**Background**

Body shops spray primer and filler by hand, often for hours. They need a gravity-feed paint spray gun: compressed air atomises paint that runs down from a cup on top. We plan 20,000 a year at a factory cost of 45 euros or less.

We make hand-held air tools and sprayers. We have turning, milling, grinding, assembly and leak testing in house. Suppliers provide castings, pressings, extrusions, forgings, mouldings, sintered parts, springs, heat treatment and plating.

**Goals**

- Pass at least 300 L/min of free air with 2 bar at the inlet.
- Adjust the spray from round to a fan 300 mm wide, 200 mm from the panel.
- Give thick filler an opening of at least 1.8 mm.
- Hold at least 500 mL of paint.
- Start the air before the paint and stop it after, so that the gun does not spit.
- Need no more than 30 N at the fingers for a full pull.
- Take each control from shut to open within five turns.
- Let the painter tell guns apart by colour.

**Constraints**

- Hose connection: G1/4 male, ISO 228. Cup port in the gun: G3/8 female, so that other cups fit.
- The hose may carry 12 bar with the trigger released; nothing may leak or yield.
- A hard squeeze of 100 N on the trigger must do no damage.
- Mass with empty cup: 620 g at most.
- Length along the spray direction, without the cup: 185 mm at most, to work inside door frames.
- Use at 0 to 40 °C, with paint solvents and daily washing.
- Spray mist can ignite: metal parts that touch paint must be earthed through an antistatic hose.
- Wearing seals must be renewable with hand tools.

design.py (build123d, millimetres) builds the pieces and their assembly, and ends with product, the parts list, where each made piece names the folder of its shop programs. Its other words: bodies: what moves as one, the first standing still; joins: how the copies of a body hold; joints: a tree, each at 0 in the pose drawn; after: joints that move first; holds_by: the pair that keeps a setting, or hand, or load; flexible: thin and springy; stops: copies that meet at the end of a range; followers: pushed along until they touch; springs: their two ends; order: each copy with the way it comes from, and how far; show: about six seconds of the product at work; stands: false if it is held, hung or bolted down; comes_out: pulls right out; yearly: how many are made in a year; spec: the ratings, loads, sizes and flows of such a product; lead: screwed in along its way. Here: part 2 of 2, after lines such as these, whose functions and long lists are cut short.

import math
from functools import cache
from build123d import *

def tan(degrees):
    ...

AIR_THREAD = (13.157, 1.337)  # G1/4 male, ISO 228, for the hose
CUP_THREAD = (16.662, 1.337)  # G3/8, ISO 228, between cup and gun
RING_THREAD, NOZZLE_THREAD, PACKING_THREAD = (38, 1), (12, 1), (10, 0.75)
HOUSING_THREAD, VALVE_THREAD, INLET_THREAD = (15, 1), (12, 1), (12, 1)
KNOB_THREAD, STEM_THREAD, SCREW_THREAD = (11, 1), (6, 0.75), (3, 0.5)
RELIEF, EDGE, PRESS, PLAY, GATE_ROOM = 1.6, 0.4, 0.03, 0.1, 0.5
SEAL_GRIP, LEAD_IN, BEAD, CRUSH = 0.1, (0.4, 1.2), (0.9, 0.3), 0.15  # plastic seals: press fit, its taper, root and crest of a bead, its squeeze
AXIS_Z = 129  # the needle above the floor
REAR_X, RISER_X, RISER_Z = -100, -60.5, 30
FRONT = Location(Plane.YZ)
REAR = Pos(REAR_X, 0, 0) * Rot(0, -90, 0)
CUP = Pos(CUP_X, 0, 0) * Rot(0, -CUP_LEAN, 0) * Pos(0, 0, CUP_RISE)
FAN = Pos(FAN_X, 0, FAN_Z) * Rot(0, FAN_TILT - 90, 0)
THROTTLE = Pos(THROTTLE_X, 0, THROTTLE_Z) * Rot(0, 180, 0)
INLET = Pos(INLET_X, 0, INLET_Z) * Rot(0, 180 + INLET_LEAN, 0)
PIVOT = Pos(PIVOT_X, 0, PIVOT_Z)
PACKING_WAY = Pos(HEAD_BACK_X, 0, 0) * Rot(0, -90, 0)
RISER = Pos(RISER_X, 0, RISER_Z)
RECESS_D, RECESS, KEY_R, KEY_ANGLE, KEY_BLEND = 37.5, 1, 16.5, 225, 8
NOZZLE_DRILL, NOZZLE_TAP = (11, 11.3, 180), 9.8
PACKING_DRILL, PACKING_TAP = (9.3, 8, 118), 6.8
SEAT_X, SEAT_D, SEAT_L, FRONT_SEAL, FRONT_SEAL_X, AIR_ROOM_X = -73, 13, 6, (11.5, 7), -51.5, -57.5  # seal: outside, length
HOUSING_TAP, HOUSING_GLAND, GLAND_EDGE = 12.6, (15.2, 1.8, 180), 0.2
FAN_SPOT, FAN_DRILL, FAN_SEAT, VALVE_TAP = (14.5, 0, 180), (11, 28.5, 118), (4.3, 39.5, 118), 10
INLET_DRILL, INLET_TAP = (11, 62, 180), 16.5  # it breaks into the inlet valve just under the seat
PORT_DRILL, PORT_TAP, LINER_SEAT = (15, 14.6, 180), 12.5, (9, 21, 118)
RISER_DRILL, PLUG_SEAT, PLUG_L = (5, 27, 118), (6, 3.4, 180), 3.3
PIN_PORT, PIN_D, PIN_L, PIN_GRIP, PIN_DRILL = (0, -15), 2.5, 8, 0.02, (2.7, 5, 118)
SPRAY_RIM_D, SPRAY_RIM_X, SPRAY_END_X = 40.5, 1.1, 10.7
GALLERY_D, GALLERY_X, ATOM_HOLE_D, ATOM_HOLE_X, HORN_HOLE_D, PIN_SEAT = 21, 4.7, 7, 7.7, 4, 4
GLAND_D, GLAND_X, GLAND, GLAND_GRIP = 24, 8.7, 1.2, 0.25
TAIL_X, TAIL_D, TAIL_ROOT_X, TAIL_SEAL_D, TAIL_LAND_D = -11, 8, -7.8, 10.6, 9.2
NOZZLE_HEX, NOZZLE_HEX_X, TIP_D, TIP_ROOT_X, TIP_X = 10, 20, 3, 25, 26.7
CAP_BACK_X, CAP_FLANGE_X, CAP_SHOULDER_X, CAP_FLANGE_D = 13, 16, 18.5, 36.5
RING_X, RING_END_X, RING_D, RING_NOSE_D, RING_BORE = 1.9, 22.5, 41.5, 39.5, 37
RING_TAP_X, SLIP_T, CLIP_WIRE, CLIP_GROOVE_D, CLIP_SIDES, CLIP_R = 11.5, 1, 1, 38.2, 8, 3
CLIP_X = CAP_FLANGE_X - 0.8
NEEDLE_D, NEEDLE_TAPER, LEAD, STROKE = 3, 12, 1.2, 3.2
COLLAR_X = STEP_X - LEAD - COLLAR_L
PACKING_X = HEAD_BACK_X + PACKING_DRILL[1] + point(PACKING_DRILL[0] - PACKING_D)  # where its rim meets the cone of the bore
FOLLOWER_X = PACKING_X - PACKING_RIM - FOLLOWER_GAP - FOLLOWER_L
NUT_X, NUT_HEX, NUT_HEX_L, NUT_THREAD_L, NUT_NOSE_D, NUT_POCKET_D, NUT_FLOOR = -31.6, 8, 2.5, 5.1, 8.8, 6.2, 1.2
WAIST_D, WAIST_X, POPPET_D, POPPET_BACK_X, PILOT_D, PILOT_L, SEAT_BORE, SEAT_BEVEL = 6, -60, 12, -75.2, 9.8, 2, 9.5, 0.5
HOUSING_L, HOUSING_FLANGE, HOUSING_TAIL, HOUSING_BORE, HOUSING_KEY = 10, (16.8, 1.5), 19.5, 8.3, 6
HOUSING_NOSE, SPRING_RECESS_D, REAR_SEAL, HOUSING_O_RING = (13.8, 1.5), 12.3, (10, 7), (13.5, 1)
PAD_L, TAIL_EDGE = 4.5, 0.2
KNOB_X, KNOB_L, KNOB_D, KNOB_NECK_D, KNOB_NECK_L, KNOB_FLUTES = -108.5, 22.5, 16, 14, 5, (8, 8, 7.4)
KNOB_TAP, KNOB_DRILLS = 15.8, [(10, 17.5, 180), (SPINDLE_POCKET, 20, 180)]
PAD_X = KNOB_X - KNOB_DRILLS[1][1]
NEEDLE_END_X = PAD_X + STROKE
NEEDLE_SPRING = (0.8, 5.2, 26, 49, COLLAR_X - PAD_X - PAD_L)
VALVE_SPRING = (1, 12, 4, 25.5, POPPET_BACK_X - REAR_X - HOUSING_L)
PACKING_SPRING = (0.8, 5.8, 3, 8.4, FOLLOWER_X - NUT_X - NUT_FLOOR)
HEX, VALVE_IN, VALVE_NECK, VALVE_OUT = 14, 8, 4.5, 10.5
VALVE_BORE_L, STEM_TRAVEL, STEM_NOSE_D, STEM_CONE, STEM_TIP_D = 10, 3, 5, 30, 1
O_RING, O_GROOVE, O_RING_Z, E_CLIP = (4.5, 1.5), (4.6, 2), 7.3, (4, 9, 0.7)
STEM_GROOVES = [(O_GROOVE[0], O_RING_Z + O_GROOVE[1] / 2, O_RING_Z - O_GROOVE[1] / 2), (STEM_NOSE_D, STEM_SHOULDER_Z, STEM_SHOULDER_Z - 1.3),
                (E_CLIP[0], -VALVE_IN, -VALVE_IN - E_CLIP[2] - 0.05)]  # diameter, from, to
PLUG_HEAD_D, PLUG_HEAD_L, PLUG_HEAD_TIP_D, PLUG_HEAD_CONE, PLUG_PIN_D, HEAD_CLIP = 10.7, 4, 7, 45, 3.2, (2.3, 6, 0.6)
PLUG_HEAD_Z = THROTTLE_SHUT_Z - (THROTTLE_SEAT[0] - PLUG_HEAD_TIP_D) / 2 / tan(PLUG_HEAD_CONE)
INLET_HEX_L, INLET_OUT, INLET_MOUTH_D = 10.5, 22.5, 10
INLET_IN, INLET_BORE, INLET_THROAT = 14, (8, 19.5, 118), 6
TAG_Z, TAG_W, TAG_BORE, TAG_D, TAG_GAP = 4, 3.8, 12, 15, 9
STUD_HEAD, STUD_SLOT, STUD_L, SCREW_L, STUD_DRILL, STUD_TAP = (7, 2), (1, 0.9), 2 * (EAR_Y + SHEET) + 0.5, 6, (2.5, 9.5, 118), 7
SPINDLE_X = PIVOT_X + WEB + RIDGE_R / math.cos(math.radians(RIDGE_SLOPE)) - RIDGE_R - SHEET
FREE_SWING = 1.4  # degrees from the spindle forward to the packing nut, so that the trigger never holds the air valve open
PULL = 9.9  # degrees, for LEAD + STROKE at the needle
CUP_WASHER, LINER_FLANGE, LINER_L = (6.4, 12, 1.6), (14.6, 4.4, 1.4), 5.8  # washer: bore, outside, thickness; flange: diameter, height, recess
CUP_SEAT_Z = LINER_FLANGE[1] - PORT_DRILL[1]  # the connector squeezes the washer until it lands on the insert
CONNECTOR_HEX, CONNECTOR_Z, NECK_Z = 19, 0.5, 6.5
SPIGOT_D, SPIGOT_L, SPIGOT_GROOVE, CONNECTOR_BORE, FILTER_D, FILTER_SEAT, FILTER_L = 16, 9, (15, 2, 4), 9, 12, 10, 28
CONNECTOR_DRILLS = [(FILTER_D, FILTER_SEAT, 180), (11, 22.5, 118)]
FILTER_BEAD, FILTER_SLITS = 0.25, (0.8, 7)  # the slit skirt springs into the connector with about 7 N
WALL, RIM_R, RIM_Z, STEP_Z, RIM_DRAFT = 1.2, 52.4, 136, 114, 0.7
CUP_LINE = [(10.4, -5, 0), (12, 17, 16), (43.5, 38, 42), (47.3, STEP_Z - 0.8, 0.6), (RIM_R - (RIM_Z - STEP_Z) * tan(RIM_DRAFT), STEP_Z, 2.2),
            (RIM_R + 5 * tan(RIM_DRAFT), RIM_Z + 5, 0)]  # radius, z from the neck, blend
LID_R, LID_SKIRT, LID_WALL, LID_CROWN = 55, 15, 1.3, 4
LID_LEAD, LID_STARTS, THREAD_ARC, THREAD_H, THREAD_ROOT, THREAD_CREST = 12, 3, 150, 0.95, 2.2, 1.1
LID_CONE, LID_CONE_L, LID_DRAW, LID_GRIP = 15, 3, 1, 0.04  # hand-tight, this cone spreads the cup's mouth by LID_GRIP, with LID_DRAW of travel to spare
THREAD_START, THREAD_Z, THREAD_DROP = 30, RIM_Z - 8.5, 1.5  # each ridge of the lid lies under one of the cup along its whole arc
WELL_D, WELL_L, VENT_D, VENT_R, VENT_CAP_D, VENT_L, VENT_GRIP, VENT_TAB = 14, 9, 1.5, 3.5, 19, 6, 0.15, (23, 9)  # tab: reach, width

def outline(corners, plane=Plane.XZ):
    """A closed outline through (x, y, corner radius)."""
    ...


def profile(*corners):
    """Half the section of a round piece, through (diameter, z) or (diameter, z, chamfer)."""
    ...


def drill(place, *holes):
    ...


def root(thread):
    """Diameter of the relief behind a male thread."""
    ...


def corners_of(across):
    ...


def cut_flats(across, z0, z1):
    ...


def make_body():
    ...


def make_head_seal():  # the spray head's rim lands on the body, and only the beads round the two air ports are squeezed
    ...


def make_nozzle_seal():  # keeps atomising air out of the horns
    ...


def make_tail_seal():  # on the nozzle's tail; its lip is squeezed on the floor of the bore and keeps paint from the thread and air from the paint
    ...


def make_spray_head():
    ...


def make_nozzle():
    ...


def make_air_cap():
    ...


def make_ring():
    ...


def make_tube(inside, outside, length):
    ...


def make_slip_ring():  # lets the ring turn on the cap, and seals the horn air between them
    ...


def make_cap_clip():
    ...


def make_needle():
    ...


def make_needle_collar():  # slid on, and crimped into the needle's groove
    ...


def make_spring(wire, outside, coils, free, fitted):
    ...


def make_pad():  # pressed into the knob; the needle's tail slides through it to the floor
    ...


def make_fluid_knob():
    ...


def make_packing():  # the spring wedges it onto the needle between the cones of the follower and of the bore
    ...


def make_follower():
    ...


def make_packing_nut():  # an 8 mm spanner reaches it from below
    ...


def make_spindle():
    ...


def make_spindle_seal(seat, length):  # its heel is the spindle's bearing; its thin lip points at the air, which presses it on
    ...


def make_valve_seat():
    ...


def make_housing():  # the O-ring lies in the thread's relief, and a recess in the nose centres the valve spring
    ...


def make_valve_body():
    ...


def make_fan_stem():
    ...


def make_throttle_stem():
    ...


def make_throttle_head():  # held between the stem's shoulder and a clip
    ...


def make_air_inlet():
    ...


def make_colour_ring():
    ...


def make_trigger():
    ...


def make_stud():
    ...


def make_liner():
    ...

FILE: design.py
def make_connector():
    thread, corners, flats, end, top = CUP_THREAD[0], corners_of(CONNECTOR_HEX), CONNECTOR_HEX - 0.2, CUP_SEAT_Z, NECK_Z + SPIGOT_L
    groove, g0, g1 = SPIGOT_GROOVE[0], NECK_Z + SPIGOT_GROOVE[1], NECK_Z + SPIGOT_GROOVE[2]
    with BuildPart() as connector:
        revolve(profile((CONNECTOR_BORE, end), (thread, end, 0.9), (thread, CONNECTOR_Z - 2), (root(CUP_THREAD), CONNECTOR_Z - 2), (root(CUP_THREAD), CONNECTOR_Z), (flats, CONNECTOR_Z),
                        (corners, CONNECTOR_Z + 0.9), (corners, NECK_Z), (SPIGOT_D, NECK_Z), (SPIGOT_D, g0), (groove, g0), (groove, g1), (SPIGOT_D, g1), (SPIGOT_D, top), (CONNECTOR_BORE, top)), Axis.Z)
        drill(Pos(0, 0, top), *CONNECTOR_DRILLS)
        cut_flats(CONNECTOR_HEX, CONNECTOR_Z, NECK_Z)
    return connector.part


def cup_form(inset):
    """The solid of the cup's outside, or with inset WALL of the room in it."""
    with BuildPart() as form:
        with BuildSketch(Plane.XZ):
            add(outline([*CUP_LINE, (-9, CUP_LINE[-1][1], 0), (-9, CUP_LINE[0][1], 0)], Plane.XY))
            if inset:
                offset(amount=-inset)
            Rectangle(2 * RIM_R, RIM_Z, align=Align.MIN, mode=Mode.INTERSECT)
        revolve(axis=Axis.Z)
    return form.part


def cup_room():
    """The inside of the cup, which funnels down to the connector."""
    return cup_form(WALL) - revolve(profile((0, 0), (RIM_R, 0), (RIM_R, SPIGOT_L + 6), (SPIGOT_D + 8, SPIGOT_L + 6), (SPIGOT_D, SPIGOT_L), (0, SPIGOT_L)), Axis.Z, mode=Mode.PRIVATE)


def thread_ridges(radius, height, z):
    """The starts of the lid's thread, from z upward; a negative height points inward."""
    sink = math.copysign(0.3, height)
    with BuildPart() as ridge:
        with BuildSketch(Plane.XZ):
            Polygon((radius - sink, z - THREAD_ROOT / 2 - 0.17), (radius + height, z - THREAD_CREST / 2), (radius + height, z + THREAD_CREST / 2), (radius - sink, z + THREAD_ROOT / 2 + 0.17), align=None)
        sweep(path=Edge.make_helix(LID_LEAD, LID_LEAD * THREAD_ARC / 360, radius, (0, 0, z)), is_frenet=True)
    return [place * ridge.part for place in PolarLocations(0, LID_STARTS, THREAD_START).local_locations]


def make_cup():
    with BuildPart() as cup:
        add(cup_form(0))
        add(cup_room(), mode=Mode.SUBTRACT)
        add(Pos(0, 0, -NECK_Z) * make_connector(), mode=Mode.SUBTRACT)
        Cylinder(FILTER_D / 2 + 1, 2 * SPIGOT_L, mode=Mode.SUBTRACT)
        add(thread_ridges(RIM_R, THREAD_H, THREAD_Z))
    return cup.part


def make_lid():
    inside, well, top = RIM_R + THREAD_H + 0.25, WELL_D / 2, LID_CROWN + LID_WALL
    cone = RIM_R - WALL + LID_GRIP + LID_DRAW * tan(LID_CONE)
    with BuildPart() as lid:
        revolve(outline([(0, LID_CROWN - WELL_L, 0), (well + LID_WALL - 0.1, LID_CROWN - WELL_L, 1), (well + LID_WALL + 0.1, LID_CROWN, 0.8), (RIM_R - 6, 0, 0),
                         (cone - 1.7, 0, 0.4), (cone - 1.6, -LID_CONE_L, 0), (cone - LID_CONE_L * tan(LID_CONE), -LID_CONE_L, 0), (cone, 0, 0.3), (inside - 0.1, 0, 0.3),
                         (inside + 0.1, -LID_SKIRT, 0.4), (LID_R, -LID_SKIRT, 0.6), (LID_R - 0.3, LID_WALL, 1.8), (RIM_R - 6, LID_WALL, 0), (VENT_CAP_D / 2 + 1, top, 0),
                         (well, top, 0.5), (well - 0.1, top - WELL_L, 0.5), (0, top - WELL_L, 0)]), Axis.Z)
        with Locations((VENT_R, 0, LID_CROWN - WELL_L)):
            Hole(VENT_D / 2, LID_WALL)
        add(thread_ridges(inside, -THREAD_H, THREAD_Z - THREAD_DROP - RIM_Z - LID_DRAW))
    return lid.part


def make_vent_plug():  # its tab stands clear of the sloping lid, for a fingernail
    reach, width = VENT_TAB
    with BuildPart() as plug:
        revolve(profile((WELL_D - 2, -VENT_L), (WELL_D - 0.4, -VENT_L), (WELL_D + VENT_GRIP - 0.1, 1.5 - VENT_L), (WELL_D + VENT_GRIP, 0), (VENT_CAP_D, 0), (VENT_CAP_D, WALL, 0.5),
                        (VENT_D, WALL), (VENT_D, 0), (WELL_D - 2.2, 0, 0.3)), Axis.Z)
        with BuildSketch(), Locations(((reach + VENT_R) / 2, 0)):
            SlotOverall(reach - VENT_R, width)
        extrude(amount=WALL)
    return plug.part

def make_filter():
    skirt, (slit, slit_l) = FILTER_D - 2 * PLAY, FILTER_SLITS
    with BuildPart() as frame:
        revolve(profile((skirt - 1.6, 0), (skirt, 0), (FILTER_D + FILTER_BEAD, 1), (skirt, 2), (skirt, FILTER_SEAT), (FILTER_D - 1, FILTER_L), (0, FILTER_L), (0, FILTER_L - 1),
                        (FILTER_D - 3, FILTER_L - 1), (skirt - 1.8, FILTER_SEAT)), Axis.Z)
        with PolarLocations(0, 2, 0, 180):
            Box(2 * FILTER_D, slit, 2 * slit_l, mode=Mode.SUBTRACT)
        with Locations((0, 0, (FILTER_SEAT + FILTER_L) / 2 - 0.5)), PolarLocations(0, 2, 0, 180):
            Box(2 * FILTER_D, FILTER_D / 2, FILTER_L - FILTER_SEAT - 3, mode=Mode.SUBTRACT)
    return frame.part


def make_o_ring(inside, cord):
    with BuildPart() as ring:
        Torus((inside + cord) / 2, cord / 2)
    return ring.part


def make_e_clip(groove, outside, thick):
    with BuildPart() as clip:
        with BuildSketch():
            Circle(outside / 2)
            Circle(groove / 2, mode=Mode.SUBTRACT)
            with Locations((outside / 2, 0)):
                Rectangle(outside, 0.84 * groove, mode=Mode.SUBTRACT)
        extrude(amount=thick)
    return clip.part


def make_pin():
    with BuildPart() as pin:
        revolve(profile((0, 0), (PIN_D, 0, 0.25), (PIN_D, PIN_L, 0.25), (0, PIN_L)), Axis.Z)
    return pin.part


def make_screw():
    with BuildPart() as screw:
        revolve(outline([(0, -SCREW_L, 0), (1.5, -SCREW_L, 0.3), (1.5, 0, 0), (2.85, 0, 0), (2.85, 0.5, 0.3), (1.9, 1.65, 1.5), (0, 1.65, 0)]), Axis.Z)
        with BuildSketch(Plane.XY.offset(0.6)):
            RegularPolygon(1, 6, major_radius=False)
        extrude(amount=2, mode=Mode.SUBTRACT)
    return screw.part


def make_port_plug():  # pressed onto a shoulder; closes the cross drilling between air valve and fan valve
    d = PLUG_SEAT[0] + PRESS
    with BuildPart() as plug:
        revolve(profile((0, 0), (d - LEAD_IN[0], 0), (d, 0.8), (d, PLUG_L), (0, PLUG_L)), Axis.Z)
    return plug.part


if __name__ == "__main__":
    gun = Pos(0, 0, AXIS_Z)
    fan, throttle, inlet, port = gun * FAN, gun * THROTTLE, gun * INLET, gun * CUP
    lid = port * Pos(0, 0, NECK_Z + RIM_Z + LID_DRAW)
    valve, o_ring, e_clip = make_valve_body(), make_o_ring(*O_RING), make_e_clip(*E_CLIP)

    def at(x, y=0, z=0):
        return gun * FRONT * Pos(y, z, x)

    assembly = Compound(children=[
        gun * make_body(),  # Body-1
        at(-RECESS) * make_head_seal(),  # Head seal-1
        at(0) * make_spray_head(),  # Spray head-1
        at(PIN_SEAT - PIN_L, *PIN_PORT) * make_pin(),  # Head pin-1
        at(GLAND_X) * make_nozzle_seal(),  # Nozzle seal-1
        at(0) * make_nozzle(),  # Fluid nozzle-1
        at(TAIL_ROOT_X) * Rot(180, 0, 0) * make_tail_seal(),  # Tail seal-1
        at(0) * make_air_cap(),  # Air cap-1
        at(0) * make_ring(),  # Retaining ring-1
        at(CAP_SHOULDER_X) * make_slip_ring(),  # Slip ring-1
        at(CLIP_X) * make_cap_clip(),  # Cap clip-1
        at(NEEDLE_END_X) * make_needle(),  # Needle-1
        at(COLLAR_X) * make_needle_collar(),  # Needle collar-1
        at(PAD_X + PAD_L) * make_spring(*NEEDLE_SPRING),  # Needle spring-1
        at(PAD_X) * make_pad(),  # Spring pad-1
        at(KNOB_X) * make_fluid_knob(),  # Fluid knob-1
        at(PACKING_X) * make_packing(),  # Needle packing-1
        at(FOLLOWER_X) * make_follower(),  # Packing follower-1
        at(NUT_X + NUT_FLOOR) * make_spring(*PACKING_SPRING),  # Packing spring-1
        at(NUT_X) * make_packing_nut(),  # Packing nut-1
        at(SPINDLE_X) * make_spindle(),  # Valve spindle-1
        at(FRONT_SEAL_X - FRONT_SEAL[1]) * make_spindle_seal(*FRONT_SEAL),  # Spindle seal-1
        at(REAR_X + HOUSING_L) * Rot(180, 0, 0) * make_spindle_seal(*REAR_SEAL),  # Rear spindle seal-1
        at(SEAT_X) * make_valve_seat(),  # Valve seat-1
        at(REAR_X + HOUSING_L) * make_spring(*VALVE_SPRING),  # Valve spring-1
        gun * REAR * make_housing(),  # Valve housing-1
        at(REAR_X + RELIEF / 2) * make_o_ring(*HOUSING_O_RING),  # Housing O-ring-1
        *[place * valve for place in (fan, throttle)],  # Valve body
        *[place * Pos(0, 0, O_RING_Z) * o_ring for place in (fan, throttle)],  # Stem O-ring
        *[place * Pos(0, 0, -VALVE_IN - E_CLIP[2]) * e_clip for place in (fan, throttle)],  # Stem clip
        fan * make_fan_stem(),  # Fan knob-1
        throttle * make_throttle_stem(),  # Air knob-1
        throttle * Pos(0, 0, PLUG_HEAD_Z) * make_throttle_head(),  # Throttle head-1
        throttle * Pos(0, 0, PLUG_HEAD_Z - HEAD_CLIP[2]) * make_e_clip(*HEAD_CLIP),  # Head clip-1
        inlet * make_air_inlet(),  # Air inlet-1
        inlet * Pos(0, 0, TAG_Z + 0.1) * make_colour_ring(),  # Colour ring-1
        gun * RISER * Pos(0, 0, -PLUG_SEAT[1]) * make_port_plug(),  # Port plug-1
        gun * PIVOT * make_trigger(),  # Trigger-1
        gun * PIVOT * Rot(90, 0, 0) * Pos(0, 0, STUD_L / 2) * make_stud(),  # Trigger stud-1
        gun * PIVOT * Rot(90, 0, 0) * Pos(0, 0, STUD_L / 2) * make_screw(),  # Trigger screw-1
        port * Pos(0, 0, -PORT_DRILL[1]) * make_liner(),  # Inlet insert-1
        port * Pos(0, 0, CUP_SEAT_Z - LINER_FLANGE[2]) * make_tube(*CUP_WASHER),  # Cup seal-1
        port * make_connector(),  # Cup connector-1
        port * Pos(0, 0, NECK_Z + SPIGOT_L - FILTER_SEAT) * make_filter(),  # Filter-1
        port * Pos(0, 0, NECK_Z) * make_cup(),  # Cup-1
        lid * make_lid(),  # Lid-1
        lid * Pos(0, 0, LID_CROWN + LID_WALL) * make_vent_plug(),  # Vent plug-1
    ])


ALUMINIUM, BRASS, SPRING_WIRE, ACETAL = "aluminium 6061-T6", "brass C360", "stainless spring steel 301", "acetal (POM)"
STAINLESS = "stainless steel 303"  # cold-drawn bar that yields at 350 MPa or more
BODY_FINISH = "#34485a anodised aluminium"
FORWARD, BACKWARD = (1, 0, 0), (-1, 0, 0)
SHUT_KNOB, SHUT_STEM = 360 * STROKE / KNOB_THREAD[1], 360 * STEM_TRAVEL / STEM_THREAD[1]
KNOB_OFF = 360 * (KNOB_X - REAR_X + HOUSING_TAIL) / KNOB_THREAD[1]


def spot(place, z=0, x=0):
    return tuple((Pos(0, 0, AXIS_Z) * place * Pos(x, 0, z)).position)


def out_of(place):
    return tuple(Axis(place).direction)


def thread(male, size, z0, z1):
    return {"male": male, "d": size[0], "pitch": size[1], "from": (0, 0, z0), "to": (0, 0, z1)}


def body_thread(place, size, depth):
    return {"male": False, "d": size[0], "pitch": size[1], "from": tuple(place.position), "to": tuple((place * Pos(0, 0, -depth)).position)}


def made(folder, material, finish, *threads, **more):
    return {"folder": folder, "material": material, "finish": finish, **({"threads": threads} if threads else {}), **more}


def put(copy, way, travel):
    return {"put": [copy], "from": way, "travel": travel}


def stem_valve(name, n, place, *more):
    inward, across = [-v for v in out_of(place)], tuple(Plane(place).x_dir)
    steps = [{"put": [f"{name} knob-1"]}, put(f"Stem O-ring-{n}", inward, 70), put(f"Valve body-{n}", inward, 70), put(f"Stem clip-{n}", [-v for v in across], 10),
             *more]
    return [{"group": f"{name} valve", "steps": steps}, put(f"@{name} valve", out_of(place), 65)]


product = {
    "name": "Gravity-feed paint spray gun",
    "yearly": 20000,
    "stands": False,
    "pieces": {
        "Body": made("body", ALUMINIUM, BODY_FINISH, body_thread(FRONT, NOZZLE_THREAD, NOZZLE_TAP), body_thread(REAR, HOUSING_THREAD, HOUSING_TAP),
                     body_thread(FAN, VALVE_THREAD, VALVE_TAP), body_thread(THROTTLE, VALVE_THREAD, VALVE_TAP), body_thread(INLET, INLET_THREAD, INLET_TAP),
                     body_thread(CUP, CUP_THREAD, PORT_TAP), body_thread(PACKING_WAY, PACKING_THREAD, PACKING_TAP)),
        "Head seal": made("head_seal", "HDPE", "white plastic", flexible=True),
        "Nozzle seal": made("nozzle_seal", "HDPE", "white plastic", flexible=True),
        "Tail seal": made("tail_seal", "PTFE", "white plastic", flexible=True),
        "Spray head": made("spray_head", ALUMINIUM, "#1c1e22 anodised aluminium", thread(True, RING_THREAD, SPRAY_RIM_X + RELIEF, SPRAY_END_X)),
        "Fluid nozzle": made("nozzle", STAINLESS, "stainless steel", thread(True, NOZZLE_THREAD, TAIL_ROOT_X, 1)),
        "Air cap": made("air_cap", ALUMINIUM, "nickel"),  # plated chemically, like the valve housing and valve bodies, threads too
        "Retaining ring": made("ring", ALUMINIUM, "aluminium", thread(False, RING_THREAD, RING_X, RING_TAP_X)),
        "Slip ring": made("slip_ring", ACETAL, "white plastic"),
        "Cap clip": made("cap_clip", SPRING_WIRE, "stainless steel", flexible=True),
        "Needle": made("needle", STAINLESS, "stainless steel"),
        "Needle collar": made("needle_collar", "stainless steel 304", "stainless steel", set=True),
        "Needle spring": made("needle_spring", SPRING_WIRE, "stainless steel"),
        "Spring pad": made("spring_pad", ACETAL, "#1c1e22 plastic"),  # of a conductive grade: it earths the needle through its spring
        "Fluid knob": made("fluid_knob", ALUMINIUM, "aluminium", thread(False, KNOB_THREAD, 0, -KNOB_TAP)),
        "Needle packing": made("packing", "PTFE", "white plastic"),
        "Packing follower": made("follower", STAINLESS, "stainless steel"),
        "Packing spring": made("packing_spring", SPRING_WIRE, "stainless steel"),
        "Packing nut": made("packing_nut", STAINLESS, "stainless steel", thread(True, PACKING_THREAD, NUT_HEX_L, NUT_HEX_L + NUT_THREAD_L)),
        "Valve spindle": made("spindle", ALUMINIUM, "#6f6a66 anodised aluminium"),  # hard anodised against trigger and seals
        "Spindle seal": made("spindle_seal", "PTFE", "white plastic", flexible=True),
        "Rear spindle seal": made("rear_seal", "PTFE", "white plastic", flexible=True),
        "Valve seat": made("valve_seat", "PTFE", "white plastic"),
        "Valve spring": made("valve_spring", SPRING_WIRE, "stainless steel"),
        "Valve housing": made("housing", ALUMINIUM, "nickel", thread(True, HOUSING_THREAD, -HOUSING_L, -RELIEF), thread(True, KNOB_THREAD, HOUSING_FLANGE[1] + RELIEF, HOUSING_TAIL)),
        "Valve body": made("valve_body", ALUMINIUM, "nickel", thread(True, VALVE_THREAD, -VALVE_IN, -RELIEF), thread(False, STEM_THREAD, -VALVE_IN, VALVE_OUT - VALVE_BORE_L)),
        "Fan knob": made("fan_knob", ALUMINIUM, "aluminium", thread(True, STEM_THREAD, -VALVE_IN, STEM_GROOVES[1][2])),
        "Air knob": made("air_knob", ALUMINIUM, "aluminium", thread(True, STEM_THREAD, -VALVE_IN, STEM_GROOVES[1][2])),
        "Throttle head": made("throttle_head", ACETAL, "white plastic"),
        "Air inlet": made("air_inlet", BRASS, "chrome", thread(True, INLET_THREAD, -INLET_IN, -RELIEF), thread(True, AIR_THREAD, INLET_HEX_L + 2, INLET_OUT)),
        "Colour ring": made("colour_ring", ACETAL, "#d0200f plastic", flexible=True),
        "Port plug": made("port_plug", ALUMINIUM, BODY_FINISH),
        "Trigger": made("trigger", "case-hardening steel 16MnCr5", "chrome"),  # formed soft, then case-hardened
        "Trigger stud": made("stud", STAINLESS, "stainless steel"),
        "Inlet insert": made("inlet_insert", STAINLESS, "stainless steel"),
        "Cup connector": made("connector", STAINLESS, "stainless steel", thread(True, CUP_THREAD, CUP_SEAT_Z, CONNECTOR_Z - 2)),
        "Cup": made("cup", ACETAL, "white plastic"),  # cup and lid are of an antistatic grade
        "Lid": made("lid", ACETAL, "white plastic"),
        "Vent plug": made("vent_plug", "LDPE", "white plastic", flexible=True),
        "Head pin": {"bought": "ISO2338 2.5x8", "material": "stainless steel 304", "finish": "stainless steel"},
        "Trigger screw": {"bought": "ISO7380 M3x6", "material": "stainless steel 304", "finish": "stainless steel"},
        "Stem O-ring": {"bought": "ORING 4.5x1.5", "material": "rubber FKM", "finish": "black rubber"},
        "Stem clip": {"bought": "DIN6799 4", "material": "stainless steel 304", "finish": "stainless steel"},
        "Head clip": {"bought": "DIN6799 2.3", "material": "stainless steel 304", "finish": "stainless steel"},
        "Housing O-ring": {"bought": "ORING 13.5x1", "material": "rubber FKM", "finish": "black rubber"},
        "Cup seal": {"bought": "ptfe washer M6, 6.4 x 12 x 1.6", "material": "PTFE", "finish": "white plastic", "grams": 0.3, "flexible": True},
        "Filter": {"bought": "push-in paint filter for gravity cups, 12 x 28, nylon mesh", "material": "PA6", "finish": "white plastic", "grams": 1, "flexible": True},
    },
    "bodies": {"frame": ["Body-1"], "trigger": ["Trigger-1"], "spindle": ["Valve spindle-1"], "needle": ["Needle-1", "Needle collar-1"],
               "fluid knob": ["Fluid knob-1", "Spring pad-1"], "fan knob": ["Fan knob-1", "Stem O-ring-1", "Stem clip-1"],
               "air knob": ["Air knob-1", "Stem O-ring-2", "Stem clip-2", "Throttle head-1", "Head clip-1"],
               "ring": ["Retaining ring-1", "Slip ring-1", "Cap clip-1"], "cap": ["Air cap-1"], "lid": ["Lid-1", "Vent plug-1"]},
    "joins": [["Head pin-1", "Spray head-1", "press"], ["Nozzle seal-1", "Spray head-1", "press"], ["Tail seal-1", "Fluid nozzle-1", "press"], ["Needle collar-1", "Needle-1", "crimp"],
              ["Spindle seal-1", "Body-1", "press"], ["Rear spindle seal-1", "Valve housing-1", "press"], ["Valve seat-1", "Body-1", "press"], ["Spring pad-1", "Fluid knob-1", "press"],
              ["Port plug-1", "Body-1", "press"], ["Inlet insert-1", "Body-1", "press"], ["Cup seal-1", "Inlet insert-1", "press"], ["Vent plug-1", "Lid-1", "press"],
              ["Filter-1", "Cup connector-1", "press"], ["Cup-1", "Cup connector-1", "overmould"], ["Colour ring-1", "Air inlet-1", "snap"], ["Cap clip-1", "Retaining ring-1", "snap"],
              *[[copy, "Body-1", "glue"] for copy in ("Air inlet-1", "Valve body-1", "Valve body-2")],  # screwed in with a thread sealant that a tool undoes
              ["Trigger screw-1", "Trigger stud-1", "glue"]],  # screwed in with a thread lock that a key undoes
    "joints": [
        {"name": "trigger", "type": "hinge", "on": "frame", "moves": "trigger", "at": spot(PIVOT), "axis": (0, 1, 0), "range": (-FREE_SWING, PULL), "holds_by": "hand"},  # the pull ends when the needle meets the fluid knob
        {"name": "air valve", "type": "slide", "on": "frame", "moves": "spindle", "at": spot(FRONT, SEAT_X), "axis": BACKWARD, "range": (0, LEAD + STROKE)},
        {"name": "needle", "type": "slide", "on": "frame", "moves": "needle", "at": spot(FRONT, PACKING_X), "axis": BACKWARD, "range": (0, STROKE)},
        {"name": "fluid", "type": "screw", "on": "frame", "moves": "fluid knob", "at": spot(FRONT, KNOB_X), "axis": BACKWARD, "pitch": KNOB_THREAD[1], "range": (-SHUT_KNOB, KNOB_OFF),
         "comes_out": True, "holds_by": ["Fluid knob-1", "Valve housing-1"]},  # by friction in the thread, which the needle spring loads
        {"name": "fan", "type": "screw", "on": "frame", "moves": "fan knob", "at": spot(FAN), "axis": out_of(FAN), "pitch": STEM_THREAD[1], "range": (-SHUT_STEM, 0),
         "holds_by": ["Stem O-ring-1", "Valve body-1"]},
        {"name": "throttle", "type": "screw", "on": "frame", "moves": "air knob", "at": spot(THROTTLE), "axis": out_of(THROTTLE), "pitch": STEM_THREAD[1], "range": (-SHUT_STEM, 0),
         "holds_by": ["Stem O-ring-2", "Valve body-2"]},
        {"name": "ring", "type": "screw", "on": "frame", "moves": "ring", "at": spot(FRONT, RING_X), "axis": FORWARD, "pitch": RING_THREAD[1], "range": (0, 3600), "comes_out": True},
        {"name": "cap", "type": "hinge", "on": "ring", "moves": "cap", "at": spot(FRONT, CAP_FLANGE_X), "axis": FORWARD, "after": {"ring": 90}, "holds_by": ["Slip ring-1", "Air cap-1"]},
        {"name": "lid", "type": "screw", "on": "frame", "moves": "lid", "at": spot(CUP, NECK_Z + RIM_Z), "axis": out_of(CUP), "pitch": LID_LEAD, "range": (0, THREAD_ARC + 30), "comes_out": True},
    ],
    "followers": [{"joint": "air valve", "between": ["Valve spindle-1", "Trigger-1"], "toward": -1},
                  {"joint": "needle", "between": ["Needle collar-1", "Valve spindle-1"], "toward": -1}],

    "stops": [{"joint": "trigger", "at": -FREE_SWING, "between": ["Trigger-1", "Packing nut-1"]}, {"joint": "air valve", "at": 0, "between": ["Valve spindle-1", "Valve seat-1"]},
              {"joint": "needle", "at": 0, "between": ["Needle-1", "Fluid nozzle-1"]}, {"joint": "needle", "at": STROKE, "between": ["Needle-1", "Fluid knob-1"]},
              {"joint": "fluid", "at": -SHUT_KNOB, "between": ["Fluid knob-1", "Needle-1"]},
              {"joint": "fan", "at": 0, "between": ["Stem clip-1", "Valve body-1"]}, {"joint": "fan", "at": -SHUT_STEM, "between": ["Fan knob-1", "Body-1"]},
              {"joint": "throttle", "at": 0, "between": ["Stem clip-2", "Valve body-2"]}, {"joint": "throttle", "at": -SHUT_STEM, "between": ["Throttle head-1", "Body-1"]}],
    "springs": [{"copy": "Valve spring-1", "from": ["frame", spot(FRONT, REAR_X + HOUSING_L)], "to": ["spindle", spot(FRONT, POPPET_BACK_X)]},
                {"copy": "Needle spring-1", "from": ["fluid knob", spot(FRONT, PAD_X + PAD_L)], "to": ["needle", spot(FRONT, COLLAR_X)]}],
    "order": [
        {"put": ["Body-1"]}, put("Inlet insert-1", out_of(CUP), 45), put("Port plug-1", (0, 0, 1), 8),
        put("Air inlet-1", out_of(INLET), 17), put("Colour ring-1", (0, -1, 0), 18),
        *stem_valve("Air", 2, THROTTLE, put("Throttle head-1", (0, 0, 1), 8), put("Head clip-1", FORWARD, 8)), *stem_valve("Fan", 1, FAN),
        {"group": "packing", "steps": [{"put": ["Packing nut-1"]}, *[put(copy, FORWARD, 12) for copy in ("Packing spring-1", "Packing follower-1", "Needle packing-1")]]},
        {"put": ["@packing"], "path": [(-12, 0, 0), (0, -25, 0)]},
        put("Spindle seal-1", BACKWARD, 75), put("Valve seat-1", BACKWARD, 60), put("Valve spindle-1", BACKWARD, 95), put("Valve spring-1", BACKWARD, 50),
        {"group": "housing", "steps": [{"put": ["Valve housing-1"]}, put("Rear spindle seal-1", FORWARD, 11), put("Housing O-ring-1", FORWARD, 14)]}, put("@housing", BACKWARD, 36),
        put("Head seal-1", FORWARD, 5),
        {"group": "spray head", "steps": [{"put": ["Spray head-1"]}, put("Head pin-1", BACKWARD, 8), put("Nozzle seal-1", FORWARD, 5)]}, put("@spray head", FORWARD, 8),
        {"group": "nozzle", "steps": [{"put": ["Fluid nozzle-1"]}, put("Tail seal-1", BACKWARD, 5)]}, put("@nozzle", FORWARD, 25),
        {"group": "needle", "steps": [{"put": ["Needle-1"]}, put("Needle collar-1", BACKWARD, 55)]}, put("@needle", BACKWARD, 155), put("Needle spring-1", BACKWARD, 45),
        {"group": "fluid knob", "steps": [{"put": ["Fluid knob-1"]}, put("Spring pad-1", FORWARD, 24)]}, put("@fluid knob", BACKWARD, 24),
        put("Trigger-1", (0, 0, -1), 45), put("Trigger stud-1", (0, 1, 0), 30), put("Trigger screw-1", (0, -1, 0), 8),
        {"group": "air cap", "steps": [{"put": ["Retaining ring-1"]}, put("Slip ring-1", BACKWARD, 22), put("Air cap-1", BACKWARD, 38), put("Cap clip-1", BACKWARD, 16)]}, put("@air cap", FORWARD, 28),
        put("Cup seal-1", out_of(CUP), 15),
        {"group": "cup", "steps": [{"put": ["Cup connector-1"]}, put("Cup-1", out_of(CUP), 12)]},
        put("@cup", out_of(CUP), 14), put("Filter-1", out_of(CUP), 155),
        {"group": "lid", "steps": [{"put": ["Lid-1"]}, put("Vent plug-1", out_of(CUP), 8)]}, {**put("@lid", out_of(CUP), 20), "lead": LID_LEAD, "at": spot(CUP)},
    ],
    "show": [{"move": {"trigger": PULL}, "seconds": 1}, {"move": {"fan": -720}, "seconds": 1.2}, {"move": {"trigger": 0}, "seconds": 0.7},
             {"move": {"fluid": -360, "throttle": -360}, "seconds": 1.2}, {"move": {"trigger": 7}, "seconds": 0.8}, {"move": {"trigger": 0}, "seconds": 0.6},
             {"move": {"fluid": 0, "throttle": 0, "fan": 0}, "seconds": 1}],
    "spec": {"grams": 620,
             "mates": [["Air inlet-1", "G1/4"], ["Cup connector-1", "G3/8"]],
             "loads": [{"in": "Body-1", "bar": 12}, {"joint": "trigger", "newtons": 100}],
             "flows": [{"of": "air", "bar": 12, "in": spot(INLET, INLET_OUT - 3), "out": spot(FRONT, TIP_ROOT_X - 3, 5), "open": {"trigger": PULL}, "shut": {"trigger": 0}, "bore": 4},  # 12 bar at most; it sprays at 2
                       {"of": "paint", "bar": 0.02, "in": spot(CUP, -PORT_DRILL[1] - 5), "out": spot(FRONT, TIP_X - 0.3), "open": {"trigger": PULL}, "shut": {"trigger": 0}, "bore": 1.8}]},
}
